**3.5-inch FPV camera quadcopter with guarded propellers**

**Who and why**
- Film crews who fly close to people, indoors and through gaps, steering by video goggles.
- Open-propeller craft are refused on many sets.

**Goals**
- Carry a 160 g action camera and a six-cell pack (22.2 V) of up to 350 g.
- Full thrust at least three times the all-up weight.
- Hover at least 5 minutes with full payload on a 35 Wh pack.
- Flight camera adjustable by hand from level to 30° up.
- Brush a wall at 0.5 m/s without the blades touching anything.
- Lit outline on the sides and tail.

**Limits**
- No more than 430 g without pack and action camera.
- Fits a case space of 250 x 250 x 120 mm, antennas on, pack and action camera off.
- Air from 0 to 40 °C, dry.
- The battery plug is pulled with up to 50 N.

**Must fit**
- Video unit 33.5 x 33.5 x 13 mm, M2 on a 25.5 mm square, 10 W of heat.
- Flight camera 20 mm wide, with M2 holes in its sides.
- Action camera with two 3 mm fingers and an M5 thumb screw.
- XT60 battery plug, two SMA video antennas, 915 MHz receiver with a T dipole, 12 x 12 mm satellite module with a view of the sky.
- USB-C for flight controller and video unit, reached without opening the craft.

**Service**
- Pack changed without tools.
- Propellers changed in the field with one hex key and nothing else removed.

**Making**
- 2,000 a year.
- We are a small machining and moulding shop. We have no carbon-fibre laminate, and assembly is by hand.

**Design reasoning**

**What the craft has to lift**

At the brief's limits the craft weighs 430 + 350 + 160 = 940 g, or 9.2 N. Three times that is 27.7 N, so each rotor must give 6.9 N. The size class allows a propeller of about 90 mm, and the gap to the guard brings it down to 87 mm. Its disc is 0.00594 m², and 6.9 N needs √(6.9 / (2 x 1.2 x 0.00594)) = 22 m/s through it, or 152 W of air power. If the blades turn 60% of shaft power into that, the motor gives 253 W, which at 30,000 rpm is 0.081 N m.

I take a 2006 outrunner wound for 1960 rpm/V. That is 4.9 mN m per ampere, so 10 A lasting gives 0.049 N m and 22 A peak gives 0.108 N m. On 22.2 V I expect 32,000 rpm, 15.7 A and 6.9 N. A loaded hover asks about 2.2 N of each rotor, a third of the full torque, or 0.025 N m. The propeller screws straight to the bell, with no gearing.

**Motors and propellers under the plate**

The usual layout has motors on top of the arms. I hang them under one plate, with the propellers below them. The blades then blow into clear air, and thrust presses each propeller onto its seat. Two M2 screws per propeller are reached from below with a 1.3 mm key. The top stays free for pack and cameras. The price is that the blades are near the ground, so the belly stands lower: the hubs end 10.6 mm above the floor.

The motors stand on a square with a 160 mm diagonal, 113.1 mm apart. Rings 104 mm across could almost touch, which would shorten the diagonal to 147 mm. But then the duct wall comes 20.8 mm from the middle, and the control board, 44 mm square with each edge facing a motor, needs 22 mm. At 160 mm the board has about 5 mm to the wall.

The middle is a stack that sets the plate's height: belly plate 2, video unit 13, room for wires to bend 4.1, mated plugs 6.3, board 1.6, grommet 2 and spacer 4. That adds up to 33 mm, where the main plate begins.

**The plate without carbon**

The main plate carries motors, pack, cameras and plug. Glass-filled nylon is eight to twelve times softer than aluminium, and an arm of the same section would bend accordingly. I use 7075-T6, 3.5 mm thick, milled and anodised. To save weight, pockets 2.5 mm deep are routed into the underside. They leave a 1 mm skin, a rim, two crossed ribs in the middle and a land under the screws. I estimate 55 N/mm at a rear arm, so 6.9 N lifts it 0.13 mm.

The battery plug sits in the plate's tail at y = 83.5, behind the tail screw at 48 and the rear columns at 22.3. A 50 N pull therefore puts 50 x 61.2 / 25.7 = 119 N into the tail standoff. That standoff is nylon, 5 mm across with an M2.5 thread: 119 N on 14.7 mm² is 8 MPa. It is nylon because the two battery leads pass 0.45 mm from it on either side, and a chafed lead must not find metal.

**A guard that is also the body**

Four separate ducts would need joints exactly where a bump loads them. I make the rings, body, nose bumper and tail tower as one injection moulding in polycarbonate, which is tough enough for knocks. At 2,000 a year a mould makes sense. It asks for about 1° of draft and walls near 1.6 mm, open downward. One slide forms the nose USB window, and the antenna holes, which lean 30°, are drilled in a jig.

The throat is 94 mm across, so 90 mm propellers would run with about 2 mm of gap. A 0.9 kg craft at 0.5 m/s brings 0.11 J, and stopping that within 2 mm takes 56 N/mm. I make each ring solid between its lip and the light strip. With that gap it would still reach only about 0.3 m/s by my estimate, and a blade that hits the guard can break close to people. A deeper section would cover the strip that lights the outline, so I make the propellers 87 mm instead. The gap is 3.5 mm, and the same ring is good for 0.3 x 3.5 / 2 = 0.52 m/s, to be tested with a loaded craft against a wall. The price is thrust: at the same speed, the 7.9 N of a 90 mm propeller falls to 7.9 x (87 / 90)⁴ = 6.9 N.

**Keeping the picture still**

Two milled 7075 side plates hold the flight camera, and a moulded hood of glass-filled nylon ties them together. The hood carries three fingers for the action camera, with a captive M5 nut. The satellite module is taped under the hood's front, because it cannot see through aluminium.

Bolting the flight camera directly to the plates would pass rotor shake into the picture. Instead four shoulder screws run through silicone grommets, and each shoulder sets the grommet's squeeze, which also holds the tilt. On each side one screw is the pivot, and the other runs in an arc slot whose ends stop the camera at 0 and 35°.

**Motors**

Stator, magnets and bearings are bought. Base, bell cap, flux ring and shaft are turned here, 8,000 of each a year. Thrust goes from the cap's boss into the lower of two 683 bearings. A screw and washer on the shaft's upper end keep the bell on with 0.2 mm of end play, so no screw force reaches the balls.

**Wires, air and heat**

Three phase wires run under each arm. A bead of silicone, set in the arm's pocket, holds them and ends 1.1 mm short of the bell. The propellers draw air through four slots in the belly plate, past video unit and board, and out through a vent in each duct wall. The belly plate is laser-cut aluminium, and doubles as the video unit's heat sink and the hatch. Each video antenna stands on a thickened seat on the body's slope. The dipole crosses the tail, with its ends in two soft clips.

A low moulded deck bridges the strap, so the pack comes off without tools. A die-cut rubber pad grips it.

**Assembly and service**

Motors, plug, board and camera cage go on the plate at the bench. Inserts, light, nose socket and antenna sockets go into the guard. The plate then drops in on seven screws, the tail's from below. The belly hatch closes next, with leads long enough to let it down 35 mm, and antennas and propellers go on last. Changing a motor means slitting a silicone bead and soldering three wires.

**Check against the brief**

- Mass: met, about 385 g against 430 g.
- Case space: met, 217 x 219 mm and about 100 mm to the antenna tips, in 250 x 250 x 120 mm.
- Thrust: 4 x 6.9 = 27.6 N against 8.8 N is 3.1 times on paper. To be tested, because the wider gap costs some thrust too; if it falls under 3 times, the blades need more pitch. It draws about 63 A through a 60 A plug, so it is for seconds only.
- Hover: 109 W of air power at 40% overall, plus 14 W for video and light, is 286 W. Using 28 of the 35 Wh gives 5.9 minutes. To be tested.
- Payload: met for lift. A motor draws about 5.0 A in hover if the pack is set back to balance the action camera, and the front two about 5.8 A if it isn't, against 10 A lasting.
- Camera tilt: met, 0 to 35° where 0 to 30° is asked.
- Wall at 0.5 m/s: 0.52 m/s on paper, with little to spare: 0.5 m/s uses 3.3 of the 3.5 mm, before tolerances. To be tested, and if a blade touches, the ring must be stiffer.
- Plug pull: I estimate 155 MPa in the plate beside the tail screw, well under the yield of 7075-T6, about 500 MPa. The guard's bridge under the standoff, 2.2 mm of polycarbonate, bends under the same 119 N. Its stress isn't worked out yet, and may call for a thicker bridge. To be tested.
- Heat: board and video unit about 35 K over the air, so 75 °C on a 40 °C day. To be measured, and compared with the video unit maker's limit. At 0 °C the pack sags more, so thrust and hover need a cold test too. The video unit is set to stay at low power until the motors are armed.
- Lit outline (strip on sides and tail), listed units except the satellite module's view of the sky, both USB sockets (nose and top), pack change (strap) and propeller change (one 1.3 mm key): met. A long pack covers the top USB socket, which is then reached with the pack off. The action camera and the side plates hide part of the satellite module's sky, so its reception is to be tested, and the module moved if that is poor.

Weak spots remain. I estimate that an arm rings at 225 Hz. At 735 g the rotors hover at 16,000 to 17,000 rpm, about 275 Hz, but with a 200 g pack and no action camera they fall to about 245 Hz, close to the arm. The camera mount, at an estimated 175 Hz, then isolates nothing; it only helps when the craft is heavy. This stays open until the grommets are softer and the arms ring clear of all hover speeds. Two motor screws clamp through a soft dipole clip and will lose some preload; each clip needs a metal sleeve under the screw head. The guard's solid rings cool slowly, and its mould has 1° shut-offs and sharp inside corners that will wear; more slope and rounding must go in before the mould is cut. The board's copper at the current shunt needs the propellers' draught. There is no fuse: only unplugging isolates the pack. The buyer has to be asked whether that will do.

design.py (build123d, millimetres) builds the pieces and their assembly, and ends with product, the parts list, where each made piece names the folder of its shop programs. Its other words: bodies: what moves as one, the first standing still; joins: how the copies of a body hold; joints: a tree, each at 0 in the pose drawn; holds_by: the pair that keeps a setting, or hand, or load; stops: copies that meet at the end of a range; cables: drawn only; order: each copy with the way it comes from, and how far; show: about six seconds of the product at work; carries: the load of its use; yearly: how many are made in a year; spec: the ratings, loads, sizes and flows of such a product; drives: what moves each axis; tools: tool points with their payload; balances: it walks, flies, swims or balances; tolerances: datums, sizes and fits that matter, by piece. Part 1 of 2:

FILE: design.py
"""Guarded 3.5-inch camera quadcopter. The nose points to -y, and +x is the craft's left."""

import functools
import math

from build123d import *


# ---- Layout
DIAGONAL = 160
M = DIAGONAL / 2 / math.sqrt(2)
ROTORS = {  # place, hand (+1 anticlockwise from above), angle of the blades
    "front left": ((M, -M), -1, -1),
    "front right": ((-M, -M), 1, 10),
    "rear right": ((-M, M), -1, 3),
    "rear left": ((M, M), 1, 0),
}
MOTORS = [place for place, _, _ in ROTORS.values()]
SIDES = (1, -1)
DRAFT = math.tan(math.radians(1))
UP, DOWN = (Align.CENTER, Align.CENTER, Align.MIN), (Align.CENTER, Align.CENTER, Align.MAX)

# ---- Screws: pitch, clearance hole, countersunk head, button head and its height, key
PITCH = {2: 0.4, 2.5: 0.45, 3: 0.5}
CLEAR = {2: 2.2, 2.5: 2.7, 3: 3.2}
SUNK_HEAD = {2: 3.8, 2.5: 5.6}
BUTTON_HEAD = {2: (3.5, 1.3), 2.5: (4.7, 1.4), 3: (5.7, 1.65)}
KEY = {2: 1.3, 2.5: 1.5, 3: 2}
PILOT = 1.6  # for a thread-forming M2
CAPTIVE_WASHER = (8, 0.8)  # on the M2.5 screws that bear on the guard

# ---- Main plate
PLATE_Z, PLATE_T, PLATE_EDGE, PLATE_CORNER_R = 33, 3.5, 0.4, 1.6
PLATE_TOP = PLATE_Z + PLATE_T
PLATE_FRONT, PLATE_REAR, PLATE_SIDE = -65, 91.5, 32
MOTOR_CIRCLE, PAD_HOLE, PAD_LOBE = 12, 5, 3.2
STRUT_W, STRUT_EYE, STRUT_ROOT = 6.4, 4.1, (54.5, -60.5)
NOSE_POST, CAGE_FOOT, TAIL_POST = (19.4, -100), (14.5, -32.6), (0, 48)
COLUMNS = [(22.3, -16.5), (-22.3, -16.5), (16.5, 22.3), (-16.5, 22.3)]
TAIL_SLOTS, TAIL_SLOT_W = [((6.4, 63.5), (6.4, 68.5)), ((6.6, 45), (5, 56.5))], 3
PLUG_Y, PLUG_BODY, PLUG_EAR, PLUG_PINS = 83.5, (15.6, 8.1), 10.4, 7.2  # XT60
USB_Y, USB_EAR, USB_SHELL = -25.5, 8.5, (8.94, 3.26)  # USB-C
PRESS_NUT_D = 4
POCKET_DEPTH, POCKET_R, POCKET_RIM, RIB_W, LAND_R = 2.5, 2.6, 2, 6, 3
ARM_CHANNEL, STRUT_CHANNEL_W = (33, 47.5, 5.2), 3.2
STACK = 25.5 / math.sqrt(2)  # 25.5 x 25.5 pattern, turned 45 degrees
STACK_HOLES = [(STACK, 0), (0, STACK), (-STACK, 0), (0, -STACK)]

# ---- Guard
BORE_R, LIP_R, WALL_R, DUCT_TOP_R = 47, 52, 48.5, 50.8
RING_Z, THROAT_Z, SEAT_TOP, LIP_Z, RIM_Z = 10, 11.5, 13, 16.8, 18
HOOP = [(48, 12.8), (50.2, 12.9), (51.75, 14.4), (51.85, 17.1), (48, 17.1)]  # each ring is solid between lip and light strip, to keep a bump off the blades
KEEL_Z, WALL = 6, 1.6
SIDE_WAIST, END_WAIST = 17.5, 45
DIP, DIP_Y, DIP_R = 3.5, (18, 26), 12  # the rings deepen toward the side waists, and the light strip follows their foot
BUMPER = [(0, -99.5, 30), (25.5, -111.3, 10), (42, -100.2, 0), (30, -80, 0)]
BUMPER_BLEND = [(29, -108.6, 0), (35.9, -104.1, 9), (44, -106.6, 0), (44, -103, 0), (29, -100, 0)]  # from the bumper into each front ring
CREST_X, CREST_Z, TOWER_Y, WELL_Y = 32.6, 36, 90, -74
TOWER = [(20, 72, 0), (20, 82.5, 0), (9.5, TOWER_Y, 6)]
SMA_SEAT, SMA_LEAN, SMA_HOLE, SMA_THREAD, SMA_TOP = (45, 31.5), 30, 6.5, 6.35, 9
SMA_WALL, SMA_HEX, SMA_PAD, SMA_CHEEKS = 2.8, (8, 2), (38.5, 48.5), (41, 45.6)  # a thick seat, and two cheeks that hold the socket's hexagon
COLUMN_R, BRIDGE_Y, BRIDGE_Z, BRIDGE_TOP = 3.5, (44, 53), 10.8, 13
NECK, NECK_R, TAIL_STANDOFF_D = 8.7, 100, 5  # half the width of the tail's neck: a battery lead lies free on each side of the nylon standoff
NOSE_USB, NOSE_USB_BOSS = (-102.9, 14), (8, -96.5)  # a USB-C plug's grip, 12.35 wide, seats clear of the hollow bumper
STRIP_Z, STRIP_H, STRIP_T, STRIP_END = 10.6, 2, 1.5, 44
DIPOLE_Y, DIPOLE_Z, DIPOLE_D = 73, 32.1, 1.2
DUCT_VENT, WIRE_SHIFT = (0.3, 15, 10), 3  # beside each arm, from, to and deep: the way of the phase wires, and the propeller draws air through it
STANDOFF_D, STANDOFF_H, STANDOFF_EDGE = 7, PLATE_Z - RIM_Z, 0.3

# ---- Belly plate, deck, pad and strap
BELLY_T, VENT, VENT_OUT = 2, (22, 3.5), 19.5  # an air inlet beside each face of the video unit
DECK_HALF, DECK_H, DECK_WALL, DECK_EAR, DECK_EAR_T = [(16, -14.5, 3), (16, 16.5, 4), (9, 23, 4)], 3.2, 1.5, 4, 2
PAD_T, PAD_INSET, PAD_SLOT, PAD_SLOTS = 1.5, 1.2, (10, 3), [(0, 4 + 8 * k) for k in (-1, 0, 1)]
STRAP_Y, STRAP_W, STRAP_T = 7.5, 15, 1.2
BUCKLE, BUCKLE_WIRE = [(29.8, 54), (35.4, 45.3)], 1.6
CLIP_T, CLIP_REACH, CLIP_EYE, EYE_BORE = 1.5, 12, (4.4, 3.6), 2.4  # the eye stretches over the dipole's 3 mm end cap
CLIP_RIM, CLIP_SKIRT_END = (4, 6.2, 0.8), -1.9

# ---- Camera cage
CAGE_IN, CAGE_T, CAGE_EDGE, FOOT_R, FOOT_T = 12.5, 2.5, 0.4, 4, 2.7
CAGE_OUT = CAGE_IN + CAGE_T
CAGE = [(-104.5, 40.5, 2), (-92, 54.7, 3), (-79, 56.2, 4), (-36.5, PLATE_TOP + FOOT_T, 0), (CAGE_FOOT[1], PLATE_TOP + FOOT_T, 0), (CAGE_FOOT[1], PLATE_TOP, 0),
        (-68, PLATE_TOP, 4), (-78, 39.5, 4), (-87, 30.5, 6), (-103.5, 23.5, 2.5), (-105.5, 32, 6)]
CAGE_SLOTS, CAGE_SLOT_W = [((-77, 50.8), (-64, 45.8)), ((-101.8, 32.5), (-100.8, 28.5))], 2.6
HOOD_SCREWS, SPARE_HOLE = [(-83.5, 52.3), (-55.5, 43.6)], (-50.3, 40.5)
FOOT_ROOM = 4  # the chamfer ends this far from each foot
HOOD, HOOD_T, HOOD_SKIRT = [(-88, 54.3), (-79, 55.3), (-40, 40.8)], 2, 5.2
HINGE, PRONG_R, PRONG_T, PRONG_GAP, NUT_PRONG_T = (-51, 54), 7.6, 3, 3.2, 4.5  # action camera fingers, M5
PIVOT, TILT, TILT_RANGE = (-90.5, 37.5), 30, (0, 35)
LOCK_R, LOCK_ANGLE = 8.5, 67  # the lock screw from the pivot, with the camera level
HINGE_D, HINGE_NUT, NUT_BOSS, LUG_L = 5.2, (8, 4.7), (6.6, 2), 6
CAMERA_W, DAMPER_D, DAMPER_NECK, DAMPER_BORE, DAMPER_SQUEEZE = 20, 6, 4.2, 3, 0.3
RECESS_D, RECESS_DEPTH = 6.4, 1.3  # the dampers' outer flanges lie flush in the side plates
SHOULDER_D, SHOULDER_L, SHOULDER_HEAD, SHOULDER_THREAD = 2.5, CAGE_OUT - CAMERA_W / 2, (4.6, 1.3), 3  # the camera's screws

# ---- Motor 2006, from its mounting face downward
FLANGE_T, LUG_R, HUB_D, COLLAR_D, TUBE_D, TUBE_BORE, TUBE_END = 3, 2.2, 11, 10, 9, 6, -11.6
BEARING, BEARING_SEAT, TOP_SEAT, LOW_SEAT, TUBE_RELIEF = (3, 7, 3), 6.99, -3.2, -5.4, 7.2  # 683
STATOR_D, STATOR_Z, STATOR_H, TEETH, STATOR_TOOTH_W = 20, -5.6, 6, 12, 2
BELL_D, RING_BORE, RING_TOP, RING_END = 24.8, 22.8, -4.6, -12.9
POLES, MAGNET_T, MAGNET_H, MAGNET_COVER, SPIGOT_TOP = 14, 1.2, 6.5, 0.8, -11.5
TOOTH_W, TOOTH_H = 0.8, 1.2  # on the spigot, between the magnets
CAP_BORE, CAP_FLOOR, CAP_FACE, PROP_SEAT, PROP_SEAT_D = 20.6, -13.8, -15.4, -16.6, 10
SPOKES, SPOKE_W, WINDOW = 6, 2, (5.6, 9.8)
BOSS_TOP, BOSS_FACE_D, BOSS_D, BOSS_FOOT = LOW_SEAT - BEARING[2], 4.2, 6.2, (9, -12.2)
SHAFT_FIT, FIT_END, SEAT_D, SHAFT_SEAT = 2.98, -12.3, 2.7, -12.8  # reamed 0.016 tight on the shaft, which stops on the drill's floor
END_PLAY, PILOT_D, PILOT_L, PILOT_HOLE, SHAFT_TAP = 0.2, 1.5, 3, 1.55, 4.5
SHAFT_TOP = TOP_SEAT + BEARING[2] + END_PLAY  # the washer clamps on the shaft's end, and no screw force reaches the balls
PROP_TAP, PROP_DRILL = 3.2, 3.8
WASHER_T, LEAD_IN, RING_EDGE = 0.4, 0.3, 0.2

# ---- Propeller, 87 mm, T-mount: 1.5 pilot and two M2 screws 5 apart
PROP_R, BLADES, PROP_SCREW, PROP_HUB_D, PROP_HUB_H, PROP_RECESS = 43.5, 4, 2.5, 11, 5.8, 1.3
PROP_SCREW_ANGLE, PIP_D = 45, 1.3  # the screws lie between the blades, and the gate on a pip between their heads
BLADE_Z, BLADE_RISE, BLADE_SWEEP = -2.8, 0.6, 0.8  # hub, screws and blades all stay above the foot of the ring
# Radius, chord, angle and thickness; the blades are thick enough to fill to their tips
BLADE = [(4, 7, 32, 2.3), (10, 10, 29, 1.9), (16, 13.8, 26, 1.6), (23, 15.5, 23, 1.4), (31, 14.5, 20, 1.3), (39, 11.8, 18, 1.25), (44, 8.5, 17, 1.25)]

# ---- Control board and the units round it
BOARD_W, BOARD_R, BOARD_T, BOARD_Z, BOARD_HOLE = 44, 4, 1.6, 25.4, 3
PHASE_EDGE, PHASE_PITCH, PHASE_HOLE = 20.5, 8, 1.1
PHASE_D, PHASE_SPREAD, UNDER_PLATE = 1.3, 1.45, PLATE_Z - 0.75  # the phase wires, side by side under each arm
BEAD_OUT, BEAD_L, BEAD_DROP, BEAD_STEP = 61.5, 10, 2, 1.3  # the silicone that holds them ends just short of the bell
BATTERY_PADS, BATTERY_HOLE = [(19.3, 14.7), (14.7, 19.3)], 2.4  # plus, minus
CAPACITOR_PADS, CAPACITOR_HOLE = [(20.5, 17), (17, 20.5)], 0.8
SOCKETS = {  # JST SH, upright: edge of the board, place along it, poles. The beeper's third pole is empty, and keeps its plug out of the light's 12 V socket
    "video": (2, 4, 6), "usb": (2, -5.2, 4), "satellite": (3, -3.8, 4), "beeper": (3, 3.6, 3), "receiver": (1, -3.4, 4), "light": (1, 3.8, 2)}
SOCKET_EDGE, MATED_H = 10.6, 6.3
GROMMET_TOP, GROMMET_FOOT, SPACER_H = 2, 1.4, 4
CAPACITOR_R, CAPACITOR_Y, CAPACITOR_L, CAPACITOR_Z = 5, 27.5, 16, BOARD_Z - 5.5  # there is room for its largest size, 10.5 x 17.5
LEAD_D, LEAD_X, TIE_X, TIE_Y = 3.5, 4.7, 3.25, 39  # 14 AWG in silicone: beside the standoff, and in the tie
LEAD_Z = CAPACITOR_Z + math.sqrt((CAPACITOR_R + LEAD_D / 2) ** 2 - TIE_X ** 2)
VIDEO_W, VIDEO_H, GPS, GPS_Y, RECEIVER_Y, BEEPER_Y = 33.5, 13, (12, 12, 4), -72.3, 34.5, -38
POCKET_TOP = PLATE_Z + POCKET_DEPTH


# ================================================================ outlines

def rounded(corners):
    """A face from corners (x, y, radius)."""
    points = [Vector(c[0], c[1]) for c in corners]
    runs = []
    for k, (here, corner) in enumerate(zip(points, corners)):
        back, on = (points[k - 1] - here).normalized(), (points[(k + 1) % len(points)] - here).normalized()
        radius, half = corner[2] if len(corner) > 2 else 0, math.radians(back.get_angle(on)) / 2
        reach = radius / math.tan(half)
        runs.append((here + back * reach, here + (back + on).normalized() * (radius / math.sin(half) - radius), here + on * reach) if radius else (here,))
    edges = []
    for run, following in zip(runs, runs[1:] + runs[:1]):
        if len(run) == 3:
            edges.append(Edge.make_three_point_arc(*run))
        edges.append(Edge.make_line(run[-1], following[0]))
    face = Face(Wire(edges))
    return face if face.normal_at().Z > 0 else -face


def inset(corners, by):
    """The same corners, moved inward."""
    points = [Vector(c[0], c[1]) for c in corners]
    way = math.copysign(1, sum(a.cross(b).Z for a, b in zip(points, points[1:] + points[:1])))
    moved = []
    for k, (here, corner) in enumerate(zip(points, corners)):
        a, b = (here - points[k - 1]).normalized(), (points[(k + 1) % len(points)] - here).normalized()
        spot = here + Vector(-a.Y - b.Y, a.X + b.X) * (way * by / (1 + a.dot(b)))
        radius = corner[2] if len(corner) > 2 else 0
        moved.append((spot.X, spot.Y, radius and radius - by * way * math.copysign(1, a.cross(b).Z)))
    return moved


def both(half):
    """Corners of the +x half, and their mirror images."""
    return [*half, *((-c[0], *c[1:]) for c in reversed(half) if c[0])]


def pair(spot):
    return [(side * spot[0], spot[1]) for side in SIDES]


def polar(radius, angle, about=(0, 0)):
    return about[0] + radius * math.cos(math.radians(angle)), about[1] + radius * math.sin(math.radians(angle))


def slot(a, b, width):
    with BuildSketch() as sketch:
        SlotCenterPoint(((a[0] + b[0]) / 2, (a[1] + b[1]) / 2), b, width)
    return sketch.sketch.face()


def drafted(corners, z0, z1, slope=DRAFT):
    """A prism that has these corners at z0 and narrows toward z1."""
    with BuildPart() as prism:
        loft([Pos(0, 0, z0) * rounded(corners), Pos(0, 0, z1) * rounded(inset(corners, abs(z1 - z0) * slope))], ruled=True)
    return prism.part


def oblong(x0, x1, y0, y1, radius=0):
    return [(x0, y0, radius), (x1, y0, radius), (x1, y1, radius), (x0, y1, radius)]


def turned(profile):
    """A solid of revolution about z from corners (r, z, radius)."""
    with BuildPart() as body:
        revolve(Plane.XZ * rounded(profile), Axis.Z)
    return body.part


def sharp_corners(wire):
    runs = wire.order_edges()
    return [after.vertices().sort_by_distance(after @ 0)[0] for before, after in zip(runs, runs[1:] + runs[:1]) if (before % 1).get_angle(after % 0) > 5]


def countersink(size):
    """The room of a countersunk screw whose top lies at z = 0."""
    head, hole = SUNK_HEAD[size] / 2, CLEAR[size] / 2
    return turned([(0, 0), (head, 0), (hole, hole - head), (hole, -PLATE_T), (0, -PLATE_T)])


MOTOR_SCREWS = [polar(MOTOR_CIRCLE / 2, 90 * k, place) for place in MOTORS for k in range(4)]
CLIP_SCREWS = [MOTOR_SCREWS[9], MOTOR_SCREWS[13]]
DECK = both(DECK_HALF)
PAD = [corner for k in range(4) for corner in ((*polar(12.8, 90 * k), PAD_LOBE), (*polar(6.2, 90 * k + 45), 5))]
PLUG_X, PLUG_HALF, PLUG_BEVEL = PLUG_BODY[0] / 2, PLUG_BODY[1] / 2, 2.6  # the minus end of the shroud is bevelled
PLUG = [(-x, y, 1.1) for x, y in ((PLUG_X, -PLUG_HALF), (PLUG_X, PLUG_HALF), (PLUG_BEVEL - PLUG_X, PLUG_HALF), (-PLUG_X, PLUG_HALF - PLUG_BEVEL), (-PLUG_X, PLUG_BEVEL - PLUG_HALF), (PLUG_BEVEL - PLUG_X, -PLUG_HALF))]
PLATE_HOLES = {CLEAR[2]: MOTOR_SCREWS, CLEAR[2.5]: pair(NOSE_POST), CLEAR[3]: COLUMNS, PRESS_NUT_D: pair(CAGE_FOOT), PAD_HOLE: MOTORS}
PLATE_SINKS = {2: [*STACK_HOLES, *pair((USB_EAR, USB_Y)), *pair((PLUG_EAR, PLUG_Y))], 2.5: [TAIL_POST]}


# ================================================================ frame

@functools.cache
def plate_sketch():
    front_arm, rear_arm = 7.2 * math.sqrt(2), 5 * math.sqrt(2)
    half = [(16, PLATE_FRONT, 2), (16, -42.3, 14), (46.5, -42.3, 16), (46.5, -67, 0), (M, -M - 4, 0), (M + 1.5, front_arm - M - 1.5, 0),
            (PLATE_SIDE, front_arm - PLATE_SIDE, 6), (PLATE_SIDE, PLATE_SIDE - rear_arm, 15), (M + rear_arm / 2, M - rear_arm / 2, 0),
            (M - rear_arm / 2, M + rear_arm / 2, 0), (20, 20 + rear_arm, 6), (7.3, M, 45), (22.5, PLATE_REAR, 8)]
    with BuildSketch() as plate:
        add(rounded(both(half)))
        with Locations(*MOTORS):
            add(rounded(PAD))
        for root, eye in zip(pair(STRUT_ROOT), pair(NOSE_POST)):
            add(slot(root, eye, STRUT_W))
        with Locations(*pair(NOSE_POST)):
            Circle(STRUT_EYE)
        fillet(sharp_corners(plate.face().outer_wire()), PLATE_CORNER_R)
        for a, b in TAIL_SLOTS:
            for start, end in zip(pair(a), pair(b)):
                add(slot(start, end, TAIL_SLOT_W), mode=Mode.SUBTRACT)
        with Locations((0, PLUG_Y)):
            add(rounded(inset(PLUG, -0.15)), mode=Mode.SUBTRACT)
        with Locations((0, USB_Y)):
            SlotOverall(USB_SHELL[0] + 0.3, USB_SHELL[1] + 0.3, mode=Mode.SUBTRACT)
    return plate.sketch


@functools.cache
def plate_pockets():
    """They leave the rim, a rib along each diagonal, and a land under every screw"""
    r, rib, side = POCKET_R, RIB_W / math.sqrt(2), PLATE_SIDE - POCKET_RIM
    start, end, width = ARM_CHANNEL
    strut = [tuple(a + (b - a) * share for a, b in zip(STRUT_ROOT, NOSE_POST)) for share in (0.16, 0.86)]
    with BuildSketch() as pockets:
        add(rounded([(rib, 0, r), (11.5 + rib, -11.5, r), (side, -11.5, r), (side, side - rib, r)]))
        add(rounded([(29.5, -22.5, r), (53.5, -46.5, r), (48.5, -51.5, r), (39, -40, 16), (19, -40, r), (19, -27, r)]))
        add(slot((start, start), (end, end), width))
        add(slot(*strut, STRUT_CHANNEL_W))
        mirror(about=Plane.YZ)
        add(rounded(both([(0, rib, r), (11.8, 11.8 + rib, r), (11.8, 34, r), (8.8, 42, r)])))
        add(rounded(both([(0, -rib, r), (21.8 - rib, -21.8, r), (LAND_R, -21.8, r), (LAND_R, LAND_R - STACK, LAND_R - 0.1)])))
        add(rounded(both([(10.2, -29.3, r), (10.2, -38, r), (14, -42, r), (14, PLATE_FRONT + POCKET_RIM, r)])))
        with Locations(*STACK_HOLES[:3]):
            Circle(LAND_R, mode=Mode.SUBTRACT)
    return pockets.sketch


def make_main_plate():
    """A rear arm gives 55 N/mm and rings at 225 Hz; a 50 N pull on the battery plug puts 155 MPa beside the tail screw."""
    with BuildPart() as plate:
        extrude(plate_sketch(), PLATE_T)
        chamfer(plate.faces().sort_by(Axis.Z)[-1].outer_wire().edges(), PLATE_EDGE)
        extrude(plate_pockets(), POCKET_DEPTH, dir=(0, 0, 1), mode=Mode.SUBTRACT)
        for diameter, spots in PLATE_HOLES.items():
            with Locations(*spots):
                Cylinder(diameter / 2, PLATE_T, align=UP, mode=Mode.SUBTRACT)
        for size, spots in PLATE_SINKS.items():
            with Locations(*((x, y, PLATE_T) for x, y in spots)):
                add(countersink(size), mode=Mode.SUBTRACT)
    return plate.part


def guard_outline(radius, z):
    """Four rings of this radius and the waists that join them."""
    waist = lambda r: M + math.sqrt((LIP_R + r) ** 2 - M ** 2)
    rings = [Vector(x, y, z) for x, y in ((M, -M), (M, M), (-M, M), (-M, -M))]
    waists = [Vector(*polar(waist(r), 90 * k), z) for k, r in enumerate((SIDE_WAIST, END_WAIST) * 2)]
    toward = lambda a, b, length: a + (b - a).normalized() * length
    edges = []
    for k, ring in enumerate(rings):
        start, end, following = (toward(ring, waists[k - 1], radius), toward(ring, waists[k], radius), toward(rings[(k + 1) % 4], waists[k], radius))
        edges.append(Edge.make_three_point_arc(start, toward(ring, Vector(0, 0, z), -radius), end))
        edges.append(Edge.make_three_point_arc(end, toward(waists[k], Vector(0, 0, z), (waists[k] - end).length), following))
    return Face(Wire(edges))


def foot_line(z):
    """A line from tail to nose that follows the foot of the rings, in (y, z)."""
    return both([(120, z, 0), (DIP_Y[1], z, DIP_R), (DIP_Y[0], z - DIP, DIP_R)])


def duct(wall=0.0):
    """The air way of one ring: throat, bell mouth, and the wall of the body above it."""
    if wall:
        return turned([(0, -2), (BORE_R + wall, -2), (BORE_R + wall + 0.2, THROAT_Z + 1.5, 4), (DUCT_TOP_R + wall + 0.2, RIM_Z - 0.2, 3), (DUCT_TOP_R + wall + 0.5, 38), (0, 38)])
    return turned([(0, -2), (BORE_R + 0.2, -2), (BORE_R, THROAT_Z), (BORE_R + 0.05, THROAT_Z + 3, 6), (DUCT_TOP_R, RIM_Z + 0.6, 3), (DUCT_TOP_R + 0.3, 38), (0, 38)])


def beside_neck(side, wall=0.0):
    """All that lies on one side of the tail's neck."""
    radius = NECK_R + wall
    return cone((side * (NECK + NECK_R), M), -2, radius - (PLATE_Z + 2) * DRAFT, PLATE_Z + 6, radius + 6 * DRAFT)


def at_motors(shape, wall=0.0):
    """A shape round each motor; the rear two give way to the tail's neck."""
    return [Pos(x, y) * shape & beside_neck(math.copysign(1, x), wall) if y > 0 else Pos(x, y) * shape for x, y in MOTORS]


def guard_humps(wall=0.0):
    """The raised body: a ramp to each side with its antenna seat, a ramp to the nose, and the tail tower."""
    lean = math.tan(math.radians(SMA_LEAN))
    on_seat = lambda x: SMA_SEAT[1] + (SMA_SEAT[0] - x) * lean
    across = both([(74, 12, 0), (74, RIM_Z - 0.2, 0), (62, RIM_Z, 26), (51.5, on_seat(51.5), 4), (SMA_SEAT[0] - (CREST_Z - SMA_SEAT[1]) / lean, CREST_Z, 4), (20, CREST_Z, 0), (20, 30, 0)])
    along = [(-92, 12, 0), (-92, RIM_Z - 0.2, 0), (-82, RIM_Z, 10), (-64, PLATE_Z, 0), (PLUG_Y - 1, PLATE_Z, 0), (PLUG_Y - 1, 12, 0)]
    with BuildPart() as humps:
        extrude(Plane.XZ * rounded(inset(across, wall)), 22, both=True)
        extrude(Plane.YZ * rounded(inset(along, wall)), 22, both=True)
        if not wall:
            add(drafted(both(TOWER), RIM_Z - 1, PLATE_Z))
    return humps.part


def cone(spot, z0, r0, z1, r1):
    return Pos(*spot) * turned([(0, z0), (r0, z0), (r1, z1), (0, z1)])


@functools.cache
def guard_room(wall=WALL):
    """The hollow under the webs, open downward."""
    with BuildPart() as room:
        loft([guard_outline(WALL_R - wall + 0.1, -1), guard_outline(WALL_R - wall - 0.15, RIM_Z - wall)], ruled=True)
        add(drafted(inset(both(BUMPER), wall), -1, RIM_Z - wall))
        add(guard_humps(wall))
        add(at_motors(duct(wall), wall), mode=Mode.SUBTRACT)
    return room.part


def guard_top_cuts():
    """All that is sunk from above: tail pocket, room of the tail standoff, notches for plug and dipole, vents, holes for inserts."""
    top = PLATE_Z + 1
    with BuildPart() as pocket:
        add(drafted(inset(both([(20, PLUG_Y - 7, 0), *TOWER[1:]]), WALL + 0.1), top, RIM_Z + 0.6))
        add(drafted(oblong(-NECK, NECK, BRIDGE_Y[0] - 0.5, BRIDGE_Y[1] + 0.5), top, BRIDGE_TOP))
        for side in SIDES:
            add(cone((side * (NECK + NECK_R), M), BRIDGE_TOP - 1, NECK_R + WALL + 0.1, top + 1, NECK_R + WALL - 0.2), mode=Mode.SUBTRACT)
    cuts = [*pocket.solids(), drafted(oblong(-18, 18, PLUG_Y - 2.9, PLUG_Y + 2.9), top, PLATE_Z - 4.4),
            drafted(oblong(-13, 13, DIPOLE_Y - 1, DIPOLE_Y + 1), top, DIPOLE_Z - 1)]
    wall_at, (near, far, deep) = DIAGONAL / 2 - DUCT_TOP_R, DUCT_VENT
    for k, place in enumerate(MOTORS):
        across = sorted(math.copysign(end, wire_shift(k)) for end in (near, far))
        vent = drafted(oblong(wall_at - 4, wall_at + 4, *across), top, PLATE_Z - deep)
        cuts.append(Rot(0, 0, math.degrees(math.atan2(place[1], place[0]))) * vent)
    return cuts + [Pos(*spot) * turned([(0, top), (2, top), (2, PLATE_Z - 5), (1.55, PLATE_Z - 5), (1.4, LIP_Z), (0, LIP_Z)]) for spot in COLUMNS]


def wire_shift(motor):
    """How far to the left of its arm a motor's wires cross the wall, beside the column."""
    return WIRE_SHIFT * (-1 if MOTORS[motor][0] > 0 else 1)


def nose_window():
    with BuildPart() as window:
        with BuildSketch(Plane.XZ.offset(-NOSE_USB[0] - 2.5)):
            with Locations((0, NOSE_USB[1])):
                SlotOverall(USB_SHELL[0] + 0.4, USB_SHELL[1] + 0.4)
        extrude(amount=8)
    return window.part


def sma_place(side):
    return Pos(side * SMA_SEAT[0], 0, SMA_SEAT[1]) * Rot(0, side * SMA_LEAN, 0)


def sma_boss():
    """Under the left antenna seat: the pad that thickens it, and two cheeks against two flats of the socket"""
    under = lambda depth: Plane(sma_place(1) * Pos(0, 0, -depth))
    across, high = SMA_HEX
    with BuildPart() as pad:
        add(drafted(oblong(*SMA_PAD, -12, 12), CREST_Z, RIM_Z))
        split(bisect_by=under(SMA_WALL))
    with BuildPart() as boss:
        add(drafted(oblong(*SMA_CHEEKS, -12, 12), CREST_Z, RIM_Z))
        split(bisect_by=under(SMA_WALL + high + 0.3))
        add(drafted(oblong(*SMA_PAD, -across / 2 - 0.15, across / 2 + 0.15), RIM_Z + 6, CREST_Z + 1), mode=Mode.SUBTRACT)
        add(pad.part)
    return boss.part


@functools.cache
def guard_moulding():
    levels = [(WALL_R - 0.2, 0), (WALL_R, RING_Z + 0.3), (WALL_R, SEAT_TOP), (LIP_R, LIP_Z), (LIP_R, RIM_Z - 0.5), (LIP_R - 0.4, RIM_Z)]
    keel = both([(90, RING_Z + 1, 0), (85, RING_Z, 0), (79.5, 0, 2), (67, 0, 2), (63, KEEL_Z, 3)])
    with BuildPart() as below:
        extrude(Plane.YZ * rounded([*foot_line(RING_Z), (-120, 0), (120, 0)]), 120, both=True)
        extrude(Plane.XZ * rounded(keel), 30, both=True, mode=Mode.SUBTRACT)
        extrude(Plane.YZ * rounded([(-90, RING_Z + 1), (-78, KEEL_Z), (70, KEEL_Z), (82, RING_Z + 1)]), 30, both=True, mode=Mode.SUBTRACT)
    with BuildPart() as inside:
        add(guard_room())
        add(drafted(oblong(-CREST_X, CREST_X, WELL_Y, PLUG_Y - 3), 20, CREST_Z + 1, 0) - at_motors(duct(WALL), WALL))
        add(drafted(oblong(-12, 12, *BRIDGE_Y), CREST_Z + 2, BRIDGE_Z, DRAFT * 0.6), mode=Mode.SUBTRACT)
        with PolarLocations(0, 2):
            add(sma_boss(), mode=Mode.SUBTRACT)
        for spot in COLUMNS:
            add(cone(spot, -2, COLUMN_R - 0.35, CREST_Z + 2, COLUMN_R + 0.15), mode=Mode.SUBTRACT)
            to_ring = math.degrees(math.atan2(math.copysign(M, spot[1]) - spot[1], math.copysign(M, spot[0]) - spot[0]))
            add(Pos(*spot) * Rot(0, 0, to_ring) * drafted(oblong(1, 5, -2.6, 2.6), RIM_Z, KEEL_Z + 0.5), mode=Mode.SUBTRACT)  # ties the column to the wall
        for spot in pair(NOSE_USB_BOSS):
            add(cone(spot, NOSE_USB[1] - USB_SHELL[1] / 2, 2.1, RIM_Z, 2.25), mode=Mode.SUBTRACT)
    with BuildPart() as guard:
        loft([guard_outline(*level) for level in levels], ruled=True)
        with Locations(*MOTORS):
            add(turned(HOOP))
        add(drafted(both(BUMPER), RIM_Z - 0.5, 0))
        add(drafted(both(BUMPER), RIM_Z - 0.5, RIM_Z, 0.8))
        for side in SIDES:
            blend = [(side * x, y, radius) for x, y, radius in BUMPER_BLEND]
            add(drafted(blend, RIM_Z - 0.5, SEAT_TOP + 0.5))
            add(drafted(blend, RIM_Z - 0.5, RIM_Z, 0.8))
        add(guard_humps())
        add(drafted(oblong(-CREST_X, CREST_X, -30, 30), PLATE_Z, CREST_Z + 1, 0), mode=Mode.SUBTRACT)
        add(at_motors(duct()), mode=Mode.SUBTRACT)
        add(below.part, mode=Mode.SUBTRACT)
        for spot in COLUMNS:
            add(cone(spot, THROAT_Z + 1, COLUMN_R + 0.3, PLATE_Z, COLUMN_R))
            add(cone(spot, BELLY_T, COLUMN_R + 0.2, THROAT_Z + 1, COLUMN_R + 0.2))
        add(inside.part, mode=Mode.SUBTRACT)
        add(guard_top_cuts(), mode=Mode.SUBTRACT)
        for spot in COLUMNS:
            add(Pos(*spot) * turned([(0, 0), (1.5, 0), (1.5, BELLY_T + 4), (1.4, LIP_Z), (0, LIP_Z)]), mode=Mode.SUBTRACT)
        for spot in pair(NOSE_USB_BOSS):
            add(cone(spot, RING_Z, PILOT / 2, RIM_Z - 1.1, PILOT / 2), mode=Mode.SUBTRACT)
        for spot in [*pair(NOSE_POST), TAIL_POST]:
            add(cone(spot, BRIDGE_Z - 0.1, CLEAR[2.5] / 2, RIM_Z + 1, CLEAR[2.5] / 2), mode=Mode.SUBTRACT)
        add(drafted(oblong(-1.5, 1.5, PLUG_Y, TOWER_Y - 2), RING_Z - 1, STRIP_Z + STRIP_H), mode=Mode.SUBTRACT)  # way of the light strip's lead
        add(nose_window(), mode=Mode.SUBTRACT)
    return guard.part


def make_guard():
    with BuildPart() as guard:
        add(guard_moulding())
        with Locations(*(sma_place(side) for side in SIDES)):
            Cylinder(SMA_HOLE / 2, 3 * SMA_WALL, mode=Mode.SUBTRACT)  # SMA bulkhead, 1/4-36
    return guard.part


def make_nose_standoff():
    with BuildPart() as standoff:
        Cylinder(STANDOFF_D / 2, STANDOFF_H, align=UP)
        chamfer(standoff.edges().filter_by(GeomType.CIRCLE), STANDOFF_EDGE)
        Hole(2.5 / 2)
    return standoff.part


@functools.cache
def belly_sketch():
    with BuildSketch() as belly:
        add(rounded(both([(5, -44, 4), (9, -26, 12), (27.5, -20, 5), (27, 6, 8), (19.5, 27, 4.5)])))
        with PolarLocations(VENT_OUT, 4, 45):
            SlotOverall(*VENT, rotation=90, mode=Mode.SUBTRACT)
    return belly.sketch


BELLY_HOLES = COLUMNS + STACK_HOLES


def make_belly_plate():
    """Hatch, heat sink of the video unit, and landing skid under the leads in the front neck"""
    with BuildPart() as belly:
        extrude(belly_sketch(), BELLY_T)
        with Locations(*(Pos(*spot) * Rot(180, 0, 0) for spot in BELLY_HOLES)):
            add(countersink(2), mode=Mode.SUBTRACT)
    return belly.part


def make_battery_deck():
    """A low bridge over the strap, held by four of the service screws."""
    with BuildPart() as deck:
        add(drafted(DECK, 0, DECK_H))
        for x, y in COLUMNS:
            extrude(slot((x * 0.6, y * 0.6), (x, y), 2 * DECK_EAR), DECK_EAR_T)
        add(drafted(inset(DECK, DECK_WALL), 0, DECK_H - DECK_WALL), mode=Mode.SUBTRACT)
        with Locations((0, STRAP_Y)):
            Box(2 * PLATE_SIDE, STRAP_W + 1, STRAP_T + 0.3, align=UP, mode=Mode.SUBTRACT)
        with Locations(*COLUMNS):
            Cylinder(CLEAR[3] / 2, DECK_H, align=UP, mode=Mode.SUBTRACT)
    return deck.part


def make_battery_pad():
    with BuildPart() as pad:
        with BuildSketch():
            add(rounded(inset(DECK, PAD_INSET)))
            with Locations(*PAD_SLOTS):
                SlotOverall(*PAD_SLOT, mode=Mode.SUBTRACT)
        extrude(amount=PAD_T)
    return pad.part


def make_dipole_clip():
    """Sits under a motor screw, and its skirt reaches down both flanks of the pad's lobe to keep it from turning."""
    with BuildPart() as clip:
        extrude(rounded(both([(6.1, -3.6, 2), (4.8, 4, 6), (CLIP_EYE[1] / 2, CLIP_REACH - 1.5, 0), (CLIP_EYE[1] / 2, CLIP_REACH, 0)])), CLIP_T, both=True)
        with Locations((0, CLIP_REACH)):
            Cylinder(CLIP_EYE[0] / 2, CLIP_EYE[1], rotation=(0, 90, 0))
            Cylinder(EYE_BORE / 2, CLIP_EYE[1], rotation=(0, 90, 0), mode=Mode.SUBTRACT)
        extrude(Pos(0, -MOTOR_CIRCLE / 2) * rounded(inset(PAD, -0.15)), -CLIP_T, mode=Mode.SUBTRACT)
        extrude(rounded(oblong(-8, 8, -8, CLIP_SKIRT_END)), -CLIP_T, mode=Mode.SUBTRACT)
        add(sleeve(*CLIP_RIM[:2], CLIP_T, CLIP_T + CLIP_RIM[2]))
        Hole(CLEAR[2] / 2)
    return clip.part


# ================================================================ camera cage

def lock_slot(width):
    """Along the way of the lock screw, in (y, z)."""
    with BuildSketch() as way:
        with BuildLine(mode=Mode.PRIVATE) as track:
            CenterArc(PIVOT, LOCK_R, LOCK_ANGLE - TILT_RANGE[1], TILT_RANGE[1] - TILT_RANGE[0])
        SlotArc(track.wire(), width)
    return way.sketch


def cage_recesses():
    with BuildSketch() as recesses:
        add(lock_slot(RECESS_D))
        with Locations(PIVOT):
            Circle(RECESS_D / 2)
    return recesses.sketch


@functools.cache
def cage_sketch():
    """The side plate seen from the left, in (y, z)."""
    with BuildSketch() as side:
        add(rounded(CAGE))
        for a, b in CAGE_SLOTS:
            add(slot(a, b, CAGE_SLOT_W), mode=Mode.SUBTRACT)
        add(lock_slot(DAMPER_NECK), mode=Mode.SUBTRACT)
    return side.sketch


def cage_feet():
    """Both feet seen from above."""
    x, y = NOSE_POST
    with BuildSketch() as feet:
        with Locations(NOSE_POST, CAGE_FOOT):
            Circle(FOOT_R)
        add(rounded(oblong(CAGE_IN + 1, x, y - FOOT_R, y + FOOT_R)))
    return feet.sketch


def beside_feet():
    """Where the side plate's rim keeps its square edge, in (y, z)."""
    with BuildSketch() as zones:
        with Locations(*((y, PLATE_TOP + FOOT_T / 2) for _, y in (NOSE_POST, CAGE_FOOT))):
            Rectangle(2 * (FOOT_R + FOOT_ROOM), FOOT_T + 2 * FOOT_ROOM)
    return zones.sketch


CAGE_HOLES = {CLEAR[2]: [*HOOD_SCREWS, SPARE_HOLE], DAMPER_NECK: [PIVOT]}


def make_cage_plate_left():
    with BuildPart() as plate:
        extrude(Plane.YZ.offset(CAGE_IN) * cage_sketch(), CAGE_T, dir=(1, 0, 0))
        outer = plate.faces().sort_by(Axis.X)[-1]
        chamfer(outer.outer_wire().edges() + outer.inner_wires().sort_by(Axis.Y)[-1].edges(), CAGE_EDGE)
        extrude(Plane.YZ.offset(CAGE_IN) * (cage_sketch() & beside_feet()), CAGE_T, dir=(1, 0, 0))
        extrude(Pos(0, 0, PLATE_TOP) * cage_feet(), FOOT_T)
        extrude(Plane.YZ.offset(CAGE_OUT) * cage_recesses(), RECESS_DEPTH, dir=(-1, 0, 0), mode=Mode.SUBTRACT)
        for diameter, spots in CAGE_HOLES.items():
            with Locations(*(Plane.YZ.offset(CAGE_IN) * Pos(*spot) for spot in spots)):
                Cylinder(diameter / 2, CAGE_T, align=UP, mode=Mode.SUBTRACT)
        with Locations(*((*spot, PLATE_TOP + FOOT_T) for spot in (NOSE_POST, CAGE_FOOT))):
            add(countersink(2.5), mode=Mode.SUBTRACT)
    return plate.part


def make_cage_plate_right():
    with BuildPart() as plate:
        add(make_cage_plate_left())
        mirror(about=Plane.YZ, mode=Mode.REPLACE)
    return plate.part


HOOD_SLOPE = (HOOD[1][1] - HOOD[2][1]) / (HOOD[2][0] - HOOD[1][0])
PRONGS = [(-PRONG_T / 2 - PRONG_GAP - PRONG_T, -PRONG_T / 2 - PRONG_GAP), (-PRONG_T / 2, PRONG_T / 2), (PRONG_T / 2 + PRONG_GAP, PRONG_T / 2 + PRONG_GAP + NUT_PRONG_T)]
NUT_SEAT = PRONGS[2][1] + NUT_BOSS[1] - HINGE_NUT[1]


def hood_band(top, bottom, more=0.0):
    """The side view of the hood between two depths under its top."""
    (y0, z0), (y1, z1), (y2, z2) = HOOD
    line = lambda depth: [(y0 - more - depth * 0.04, z0 - depth, 0), (y1, z1 - depth, 5), (y2 + more + depth * 0.04, z2 - depth - more * HOOD_SLOPE, 0)]
    return line(top) + line(bottom)[::-1]


def hood_pins(side):
    """What a side core forms: the pilot holes of two screws, and on the left the hinge bore and the nut's pocket."""
    with BuildPart() as pins:
        with Locations(*((side * CAGE_IN, y, z) for y, z in HOOD_SCREWS)):
            Cylinder(PILOT / 2, 2 * LUG_L, rotation=(0, 90, 0))
        if side > 0:
            with BuildSketch(Plane.YZ.offset(PRONGS[0][0] - 0.5)):
                with Locations(HINGE):
                    Circle(HINGE_D / 2)
            extrude(amount=2 * CAGE_IN, taper=-0.6)
            with BuildSketch(Plane.YZ.offset(NUT_SEAT)):
                with Locations(HINGE):
                    RegularPolygon(HINGE_NUT[0] / 2 + 0.03, 6, major_radius=False)
            extrude(amount=CAGE_IN)
    return pins.part


def make_hood():
    y, z = HINGE
    on_top = lambda at: HOOD[1][1] - (at - HOOD[1][0]) * HOOD_SLOPE - 1
    with BuildPart() as prongs:
        with BuildSketch(Plane.YZ):
            with BuildLine():
                crown = CenterArc(HINGE, PRONG_R, 12, 165)
                Polyline(crown @ 1, (y - PRONG_R - 0.4, on_top(y - PRONG_R - 0.4)), (y + PRONG_R + 2.4, on_top(y + PRONG_R + 2.4)), crown @ 0)
            make_face()
        extrude(amount=CAGE_IN, both=True)
        with BuildSketch(Plane.XZ):
            for x0, x1 in PRONGS:
                add(rounded([(x0 - 0.1, z - 16), (x1 + 0.1, z - 16), (x1 - 0.12, z + 8), (x0 + 0.12, z + 8)]))
        extrude(amount=80, mode=Mode.INTERSECT)
    with BuildPart() as under:
        extrude(Plane.YZ * rounded(hood_band(HOOD_T, HOOD_SKIRT + 1, 1)), CAGE_IN, both=True)
        add(drafted(oblong(HOOD_T - CAGE_IN - 0.3, CAGE_IN - HOOD_T + 0.3, -95, -30), 30, 60, DRAFT * 0.6), mode=Mode.INTERSECT)
        for at, height in HOOD_SCREWS:
            for side in SIDES:
                lug = oblong(*sorted((side * (CAGE_IN - LUG_L), side * (CAGE_IN + 2))), at - 2.5, at + 2.5)
                add(drafted(lug, height + 4, height - 6), mode=Mode.SUBTRACT)
    with BuildPart() as hood:
        extrude(Plane.YZ * rounded(hood_band(0, HOOD_SKIRT)), CAGE_IN, both=True)
        add(prongs.part)
        add(Pos(PRONGS[2][1], y, z) * Rot(0, 90, 0) * cone((0, 0), -1, NUT_BOSS[0], NUT_BOSS[1], NUT_BOSS[0] - 0.6))
        add(under.part, mode=Mode.SUBTRACT)
        split(bisect_by=Plane.XY.offset(PLATE_TOP + 0.3))
        for side in SIDES:
            add(hood_pins(side), mode=Mode.SUBTRACT)
    return hood.part


def make_camera_damper():
    """A grommet of soft silicone through the side plate, from the camera's flank at z = 0: no screw touches the cage.

    Drawn free: the screw's shoulder sets the squeeze of both flanges. Its bore clears the shoulder, so the camera rides on the flanges in shear
    """
    gap, web, flange, neck = CAGE_IN - CAMERA_W / 2, CAGE_T - RECESS_DEPTH, DAMPER_D / 2, DAMPER_NECK / 2
    foot, top = -DAMPER_SQUEEZE, SHOULDER_L + DAMPER_SQUEEZE / 2
    with BuildPart() as damper:
        add(turned([(SHOULDER_D / 2, foot), (flange, foot, 0.5), (flange, gap), (neck, gap), (neck, gap + web), (flange, gap + web), (flange, top, 0.5),
                    (DAMPER_BORE / 2, top), (DAMPER_BORE / 2, 0.8), (SHOULDER_D / 2, 0.4)]))
    return damper.part


# ================================================================ motor and propeller

def base_sketch():
    """Four lugs round the hub; the phase wires leave between two of them."""
    with BuildSketch() as lugs:
        Circle(HUB_D / 2)
        for angle in (0, 90):
            SlotCenterToCenter(MOTOR_CIRCLE, 2 * LUG_R, rotation=angle)
        fillet(lugs.vertices().filter_by(lambda v: abs(math.hypot(v.X, v.Y) - HUB_D / 2) < 0.01), 1.6)
    return lugs.sketch


def make_motor_base():
    seat, lead = BEARING_SEAT / 2, LEAD_IN
    with BuildPart() as base:
        extrude(base_sketch(), -FLANGE_T)
        add(turned([(0, -FLANGE_T), (COLLAR_D / 2, -FLANGE_T), (COLLAR_D / 2, STATOR_Z), (TUBE_D / 2, STATOR_Z), (TUBE_D / 2, TUBE_END + lead), (TUBE_D / 2 - lead, TUBE_END), (0, TUBE_END)]))
        add(turned([(0, 0), (seat + lead, 0), (seat, -lead), (seat, TOP_SEAT), (TUBE_BORE / 2, TOP_SEAT), (TUBE_BORE / 2, LOW_SEAT), (seat, LOW_SEAT),
                    (seat, BOSS_TOP), (TUBE_RELIEF / 2, BOSS_TOP - lead), (TUBE_RELIEF / 2, TUBE_END), (0, TUBE_END)]), mode=Mode.SUBTRACT)
        with PolarLocations(MOTOR_CIRCLE / 2, 4):
            Cylinder(1, FLANGE_T, align=DOWN, mode=Mode.SUBTRACT)
    return base.part


def cap_windows():
    with BuildSketch() as windows:
        Circle(WINDOW[1])
        Circle(WINDOW[0], mode=Mode.SUBTRACT)
        for k in range(SPOKES // 2):
            Rectangle(BELL_D, SPOKE_W, rotation=k * 360 / SPOKES, mode=Mode.SUBTRACT)
        fillet(windows.vertices(), 1.4)
    return windows.sketch


CAP_OUTSIDE = [(PROP_SEAT_D / 2, PROP_SEAT), (PROP_SEAT_D / 2, CAP_FACE), (10.4, CAP_FACE), (BELL_D / 2, RING_END - 0.5), (BELL_D / 2, RING_END)]
SPIGOT_D = RING_BORE + 0.04
TOOTH_R, TOOTH_TOP = SPIGOT_D / 2 - LEAD_IN, SPIGOT_TOP + TOOTH_H
CAP_BOSS = [(BOSS_FACE_D / 2, BOSS_TOP), (BOSS_FACE_D / 2, BOSS_TOP - 0.3), (BOSS_D / 2, BOSS_TOP - 0.6), (BOSS_D / 2, TOOTH_TOP)]
PROP_SCREWS = [polar(PROP_SCREW, PROP_SCREW_ANGLE + 180 * k) for k in range(2)]


def make_bell_cap():
    """Its boss holds the full shaft and bears on the lower bearing; teeth on its spigot space the magnets"""
    foot_d, foot_z = BOSS_FOOT
    with BuildPart() as teeth:
        add(sleeve(CAP_BORE, 2 * TOOTH_R, SPIGOT_TOP, TOOTH_TOP))
        with BuildSketch(Plane.XY.offset(SPIGOT_TOP)):
            with PolarLocations(TOOTH_R, POLES):
                Rectangle(4, TOOTH_W)
        extrude(amount=TOOTH_H, mode=Mode.INTERSECT)
    with BuildPart() as cap:
        add(turned([(PILOT_HOLE / 2, PROP_SEAT), *CAP_OUTSIDE, (SPIGOT_D / 2, RING_END), (SPIGOT_D / 2, SPIGOT_TOP - LEAD_IN), (TOOTH_R, SPIGOT_TOP),
                    (CAP_BORE / 2, SPIGOT_TOP), (CAP_BORE / 2, CAP_FLOOR), (foot_d / 2, CAP_FLOOR), (foot_d / 2, foot_z), (BOSS_D / 2, foot_z), *CAP_BOSS[-2::-1],
                    (SHAFT_FIT / 2, BOSS_TOP), (SHAFT_FIT / 2, FIT_END), (SEAT_D / 2, FIT_END), (SEAT_D / 2, SHAFT_SEAT), (PILOT_HOLE / 2, SHAFT_SEAT)]))
        add(teeth.part)
        extrude(Pos(0, 0, CAP_FLOOR) * cap_windows(), PROP_SEAT - CAP_FLOOR, mode=Mode.SUBTRACT)
        with Locations(*((x, y, PROP_SEAT) for x, y in PROP_SCREWS)):
            Cylinder(1, PROP_TAP, align=UP, mode=Mode.SUBTRACT)
            Cylinder(1 - PITCH[2] / 2, PROP_DRILL, align=UP, mode=Mode.SUBTRACT)
    return cap.part

def make_flux_ring():
    with BuildPart() as ring:
        with Locations((0, 0, RING_END)):
            Cylinder(BELL_D / 2, RING_TOP - RING_END, align=UP)
        Hole(RING_BORE / 2)
        chamfer(ring.edges().filter_by(GeomType.CIRCLE), RING_EDGE)
    return ring.part


SHAFT_D = BEARING[0] - 0.004  # g5: the bell slides out once its screw is off
SHAFT_STEP = SEAT_D / 2 - 0.05
SHAFT = [(PILOT_D / 2 - 0.2, PROP_SEAT - PILOT_L), (PILOT_D / 2, PROP_SEAT - PILOT_L + 0.2), (PILOT_D / 2, SHAFT_SEAT), (SHAFT_STEP, SHAFT_SEAT), (SHAFT_STEP, FIT_END),
         (SHAFT_D / 2, FIT_END + 0.3), (SHAFT_D / 2, SHAFT_TOP - 0.1), (SHAFT_D / 2 - 0.1, SHAFT_TOP)]


def make_motor_shaft():
    with BuildPart() as shaft:
        add(turned([(0, PROP_SEAT - PILOT_L), *SHAFT, (0, SHAFT_TOP)]))
        add(turned([(0, SHAFT_TOP), (1, SHAFT_TOP), (1, SHAFT_TOP - SHAFT_TAP), (0.8, SHAFT_TOP - SHAFT_TAP), (0.8, SHAFT_TOP - SHAFT_TAP - 1), (0, SHAFT_TOP - SHAFT_TAP - 1.5)]), mode=Mode.SUBTRACT)
    return shaft.part


def chord_plane(radius, angle, hand):
    """Across a blade that points along +x: its x axis runs up the chord to the leading edge."""
    bow = math.sin(math.pi * radius / PROP_R)
    return Plane((radius, hand * BLADE_SWEEP * bow, BLADE_Z + BLADE_RISE * bow), (0, hand * math.cos(math.radians(angle)), math.sin(math.radians(angle))), (hand, 0, 0))


def blade_section(chord, thickness):
    """Blunt at both edges, thickest a third of the way back and most arched in the middle."""
    shape = [(0.5, 0.5), (0.42, 0.82), (0.17, 1), (-0.15, 0.97), (-0.42, 0.82), (-0.5, 0.6)]
    arch = lambda s: 0.035 * chord * (1 - 4 * s * s)
    back, face = ([Vector(s * chord, arch(s) + way * t * thickness / 2) for s, t in shape] for way in SIDES)
    return Wire([Edge.make_spline(back), Edge.make_line(back[-1], face[-1]), Edge.make_spline(face[::-1]), Edge.make_line(face[0], back[0])])


def propeller(hand):
    """Its seat lies at z = 0 and it blows downward."""
    hub, recess = PROP_HUB_D / 2, PROP_SCREW + BUTTON_HEAD[2][0] / 2 + 0.15
    with BuildPart() as blade:
        loft([chord_plane(r, angle, hand) * Face(blade_section(chord, thickness)) for r, chord, angle, thickness in BLADE])
        extrude(rounded([(0, -12), (PROP_R - 9, -12), (PROP_R - 0.9, -4.2, 3), (PROP_R + 0.1, 0, 12), (PROP_R - 0.9, 4.2, 3), (PROP_R - 9, 12), (0, 12)]), 2 * PROP_HUB_H, both=True, mode=Mode.INTERSECT)
    with BuildPart() as prop:
        add(turned([(0, 0), (hub - 0.1, 0), (hub, BLADE_Z), (hub - 0.05, -PROP_HUB_H), (recess + 0.05, -PROP_HUB_H), (recess, PROP_RECESS - PROP_HUB_H), (0, PROP_RECESS - PROP_HUB_H)]))
        with PolarLocations(0, BLADES):
            add(blade.part)
        add(cone((0, 0), -PROP_HUB_H, PIP_D / 2, PROP_RECESS - PROP_HUB_H, PIP_D / 2 + 0.03))
        add(cone((0, 0), -PILOT_L - 0.3, PILOT_D / 2 + 0.03, 0, PILOT_D / 2 + 0.06), mode=Mode.SUBTRACT)
        with PolarLocations(PROP_SCREW, BLADES, PROP_SCREW_ANGLE):
            add(cone((0, 0), -PROP_HUB_H, 1.04, 0, 1.1), mode=Mode.SUBTRACT)
    return prop.part


def make_propeller_cw():
    return propeller(-1)


def make_propeller_ccw():
    return propeller(1)


# ================================================================ control board

BOARD_MOUNTS = [polar(STACK, 45 + 90 * k) for k in range(4)]
MOTOR_EDGES = (2, 3, 0, 1)


def swung(spot, angle):
    return polar(math.hypot(*spot), math.degrees(math.atan2(spot[1], spot[0])) + angle)


PHASE_PADS = [[swung((PHASE_EDGE, n * PHASE_PITCH), 90 * edge) for n in (-1, 0, 1)] for edge in MOTOR_EDGES]


def make_control_board():
    """Flight controller and four motor controllers; each edge faces its motor"""
    with BuildPart() as board:
        with BuildSketch():
            RectangleRounded(BOARD_W, BOARD_W, BOARD_R)
        extrude(amount=BOARD_T)
        for diameter, spots in ((BOARD_HOLE, BOARD_MOUNTS), (PHASE_HOLE, sum(PHASE_PADS, [])), (BATTERY_HOLE, BATTERY_PADS), (CAPACITOR_HOLE, CAPACITOR_PADS)):
            with Locations(*spots):
                Hole(diameter / 2)
    return board.part


# ================================================================ bought parts

def hexagon(across, z0, z1):
    with BuildPart() as prism:
        with BuildSketch(Plane.XY.offset(z0)):
            RegularPolygon(across / 2, 6, major_radius=False)
        extrude(amount=z1 - z0)
    return prism.part


def sleeve(bore, outside, z0, z1):
    return turned([(bore / 2, z0), (outside / 2, z0), (outside / 2, z1), (bore / 2, z1)])


def make_button_screw(size, length):
    (head, high), tip = BUTTON_HEAD[size], 0.12 * size
    with BuildPart() as screw:
        with BuildSketch(Plane.XZ):
            with BuildLine():
                shank = Polyline((0.2 * head, high), (0, high), (0, -length), (size / 2 - tip, -length), (size / 2, tip - length), (size / 2, 0), (head / 2, 0), (head / 2, 0.15 * high))
                RadiusArc(shank @ 1, shank @ 0, -0.55 * head)
            make_face()
        revolve(axis=Axis.Z)
        add(hexagon(KEY[size], 0.3 * high, high), mode=Mode.SUBTRACT)
    return screw.part


def make_washer_screw(size, length):
    """A button head with its captive washer, which bears at z = 0."""
    with BuildPart() as screw:
        add(Pos(0, 0, CAPTIVE_WASHER[1]) * make_button_screw(size, length))
        Cylinder(CAPTIVE_WASHER[0] / 2, CAPTIVE_WASHER[1], align=UP)
    return screw.part


def make_shoulder_screw():
    """Its shoulder bears at z = 0."""
    head, high = SHOULDER_HEAD
    with BuildPart() as screw:
        add(turned([(0, -SHOULDER_THREAD), (0.8, -SHOULDER_THREAD), (1, 0.2 - SHOULDER_THREAD), (1, 0), (SHOULDER_D / 2, 0), (SHOULDER_D / 2, SHOULDER_L),
                    (head / 2, SHOULDER_L), (head / 2, SHOULDER_L + high, 1.1), (0, SHOULDER_L + high)]))
        add(hexagon(KEY[2], SHOULDER_L + 0.3, SHOULDER_L + high), mode=Mode.SUBTRACT)
    return screw.part


def make_sunk_screw(size, length):
    head, tip = SUNK_HEAD[size] / 2, 0.1 * size
    with BuildPart() as screw:
        add(turned([(0, 0), (head, 0), (size / 2, size / 2 - head), (size / 2, tip - length), (size / 2 - tip, -length), (0, -length)]))
        add(hexagon(KEY[size], -0.4 * size, 0), mode=Mode.SUBTRACT)
    return screw.part


def make_nut(size, across, high):
    with BuildPart() as nut:
        add(hexagon(across, 0, high))
        Hole(size / 2)
    return nut.part


def make_lock_nut():
    with BuildPart() as nut:
        add(make_nut(2, 4, 1.6))
        add(turned([(1, 1.6), (1.9, 1.6), (1.6, 2.2), (1, 2.2)]))
    return nut.part


def make_insert(size, length):
    with BuildPart() as insert:
        add(sleeve(size, size + 1, -length, 0))
    return insert.part


def make_ring(bore, outside, high):
    with BuildPart() as ring:
        add(sleeve(bore, outside, 0, high))
    return ring.part


def make_press_nut():
    with BuildPart() as nut:
        add(sleeve(2.5, PRESS_NUT_D, 0, 2))
        add(sleeve(2.5, 5, -1, 0))
    return nut.part


def make_grommet():
    with BuildPart() as grommet:
        add(sleeve(2, 4.6, -GROMMET_FOOT, BOARD_T + GROMMET_TOP))
        add(sleeve(BOARD_HOLE, 5, 0, BOARD_T), mode=Mode.SUBTRACT)
    return grommet.part


def make_stator_core():
    with BuildPart() as core:
        with BuildSketch(Plane.XY.offset(STATOR_Z)):
            Circle(STATOR_D / 2)
            Circle(STATOR_D / 2 - 0.8, mode=Mode.SUBTRACT)
            with PolarLocations(STATOR_D / 2, TEETH, 180 / TEETH):
                Rectangle(3, 1.2, mode=Mode.SUBTRACT)
            with PolarLocations(7.4, TEETH):
                Rectangle(4, STATOR_TOOTH_W)
            Circle(5.8)
            Circle(TUBE_D / 2 + 0.02, mode=Mode.SUBTRACT)
        extrude(amount=-STATOR_H)
    return core.part


def make_stator_windings():
    middle = STATOR_Z - STATOR_H / 2
    with BuildPart() as coil:
        loft([Plane.YZ.offset(r) * Pos(0, middle) * rounded(oblong(-w, w, -h, h, w - 0.3)) for r, w, h in ((5.8, 1.35, 4.1), (9, 2, 4.6))], ruled=True)
        with Locations((0, 0, middle)):
            Box(STATOR_D, STATOR_TOOTH_W, STATOR_H, mode=Mode.SUBTRACT)
    with BuildPart() as windings:
        with PolarLocations(0, TEETH):
            add(coil.part)
        add(sleeve(COLLAR_D + 0.6, 12.4, STATOR_Z, STATOR_Z + 0.7))  # links from coil to coil
    return windings.part


def make_magnet():
    with BuildPart() as magnet:
        with BuildSketch(Plane.XZ):
            add(rounded(oblong(RING_BORE / 2 - MAGNET_T, RING_BORE / 2 - 0.02, SPIGOT_TOP, SPIGOT_TOP + MAGNET_H)))
        revolve(axis=Axis.Z, revolution_arc=MAGNET_COVER * 360 / POLES)
    return magnet.part


CAMERA_HOLES = [(0, 0), polar(LOCK_R, LOCK_ANGLE)]


def make_camera():
    """Level, with its pivot at the origin."""
    with BuildPart() as camera:
        extrude(Plane.YZ * rounded([(-4, -11.5, 1.5), (14, -11.5, 5), (14, 11.5, 5), (-4, 11.5, 1.5)]), CAMERA_W / 2, both=True)
        add(Rot(90, 0, 0) * turned([(0, 4), (9.8, 4), (9.8, 5), (11, 5.5), (11, 11, 1), (8.2, 11), (8, 9.6), (0, 9.6)]))
        with Locations(*((side * CAMERA_W / 2, y, z) for side in SIDES for y, z in CAMERA_HOLES)):
            Cylinder(1, 8, rotation=(0, 90, 0), mode=Mode.SUBTRACT)
    return camera.part


def make_camera_lens():
    with BuildPart() as lens:
        add(Rot(90, 0, 0) * turned([(0, 9.6), (7.9, 9.6), (7.9, 10), (3.5, 10.9, 12), (0, 10.9)]))
    return lens.part


def make_video_unit():
    with BuildPart() as unit:
        with BuildSketch():
            RectangleRounded(VIDEO_W, VIDEO_W, 3, rotation=45)
        extrude(amount=VIDEO_H)
        with Locations(Pos(0, 0, VIDEO_H) * Rot(0, 0, 45)):
            with GridLocations(3, 0, 8, 1):
                Box(1.5, VIDEO_W - 12, 1, align=DOWN, mode=Mode.SUBTRACT)
        with Locations(*STACK_HOLES):
            Cylinder(1, 5, align=UP, mode=Mode.SUBTRACT)
    return unit.part


def make_sma_socket():
    with BuildPart() as socket:
        add(sleeve(0, SMA_THREAD, -SMA_WALL, SMA_TOP))
        add(hexagon(SMA_HEX[0], -SMA_WALL - SMA_HEX[1], -SMA_WALL))
        add(sleeve(0, 3, -SMA_WALL - 6, -SMA_WALL - SMA_HEX[1]))
    return socket.part


def make_antenna_plug():
    with BuildPart() as plug:
        add(hexagon(8, SMA_TOP - 4.5, 12.5))
        add(turned([(0, SMA_TOP - 4.5), (3.8, SMA_TOP - 4.5), (5, SMA_TOP - 3.5), (5, 11.5), (3.8, 12.5), (0, 12.5)]), mode=Mode.INTERSECT)
        add(sleeve(0, 6.6, 12.5, 14.5))
        add(sleeve(0, SMA_THREAD, 0, SMA_TOP), mode=Mode.SUBTRACT)
    return plug.part
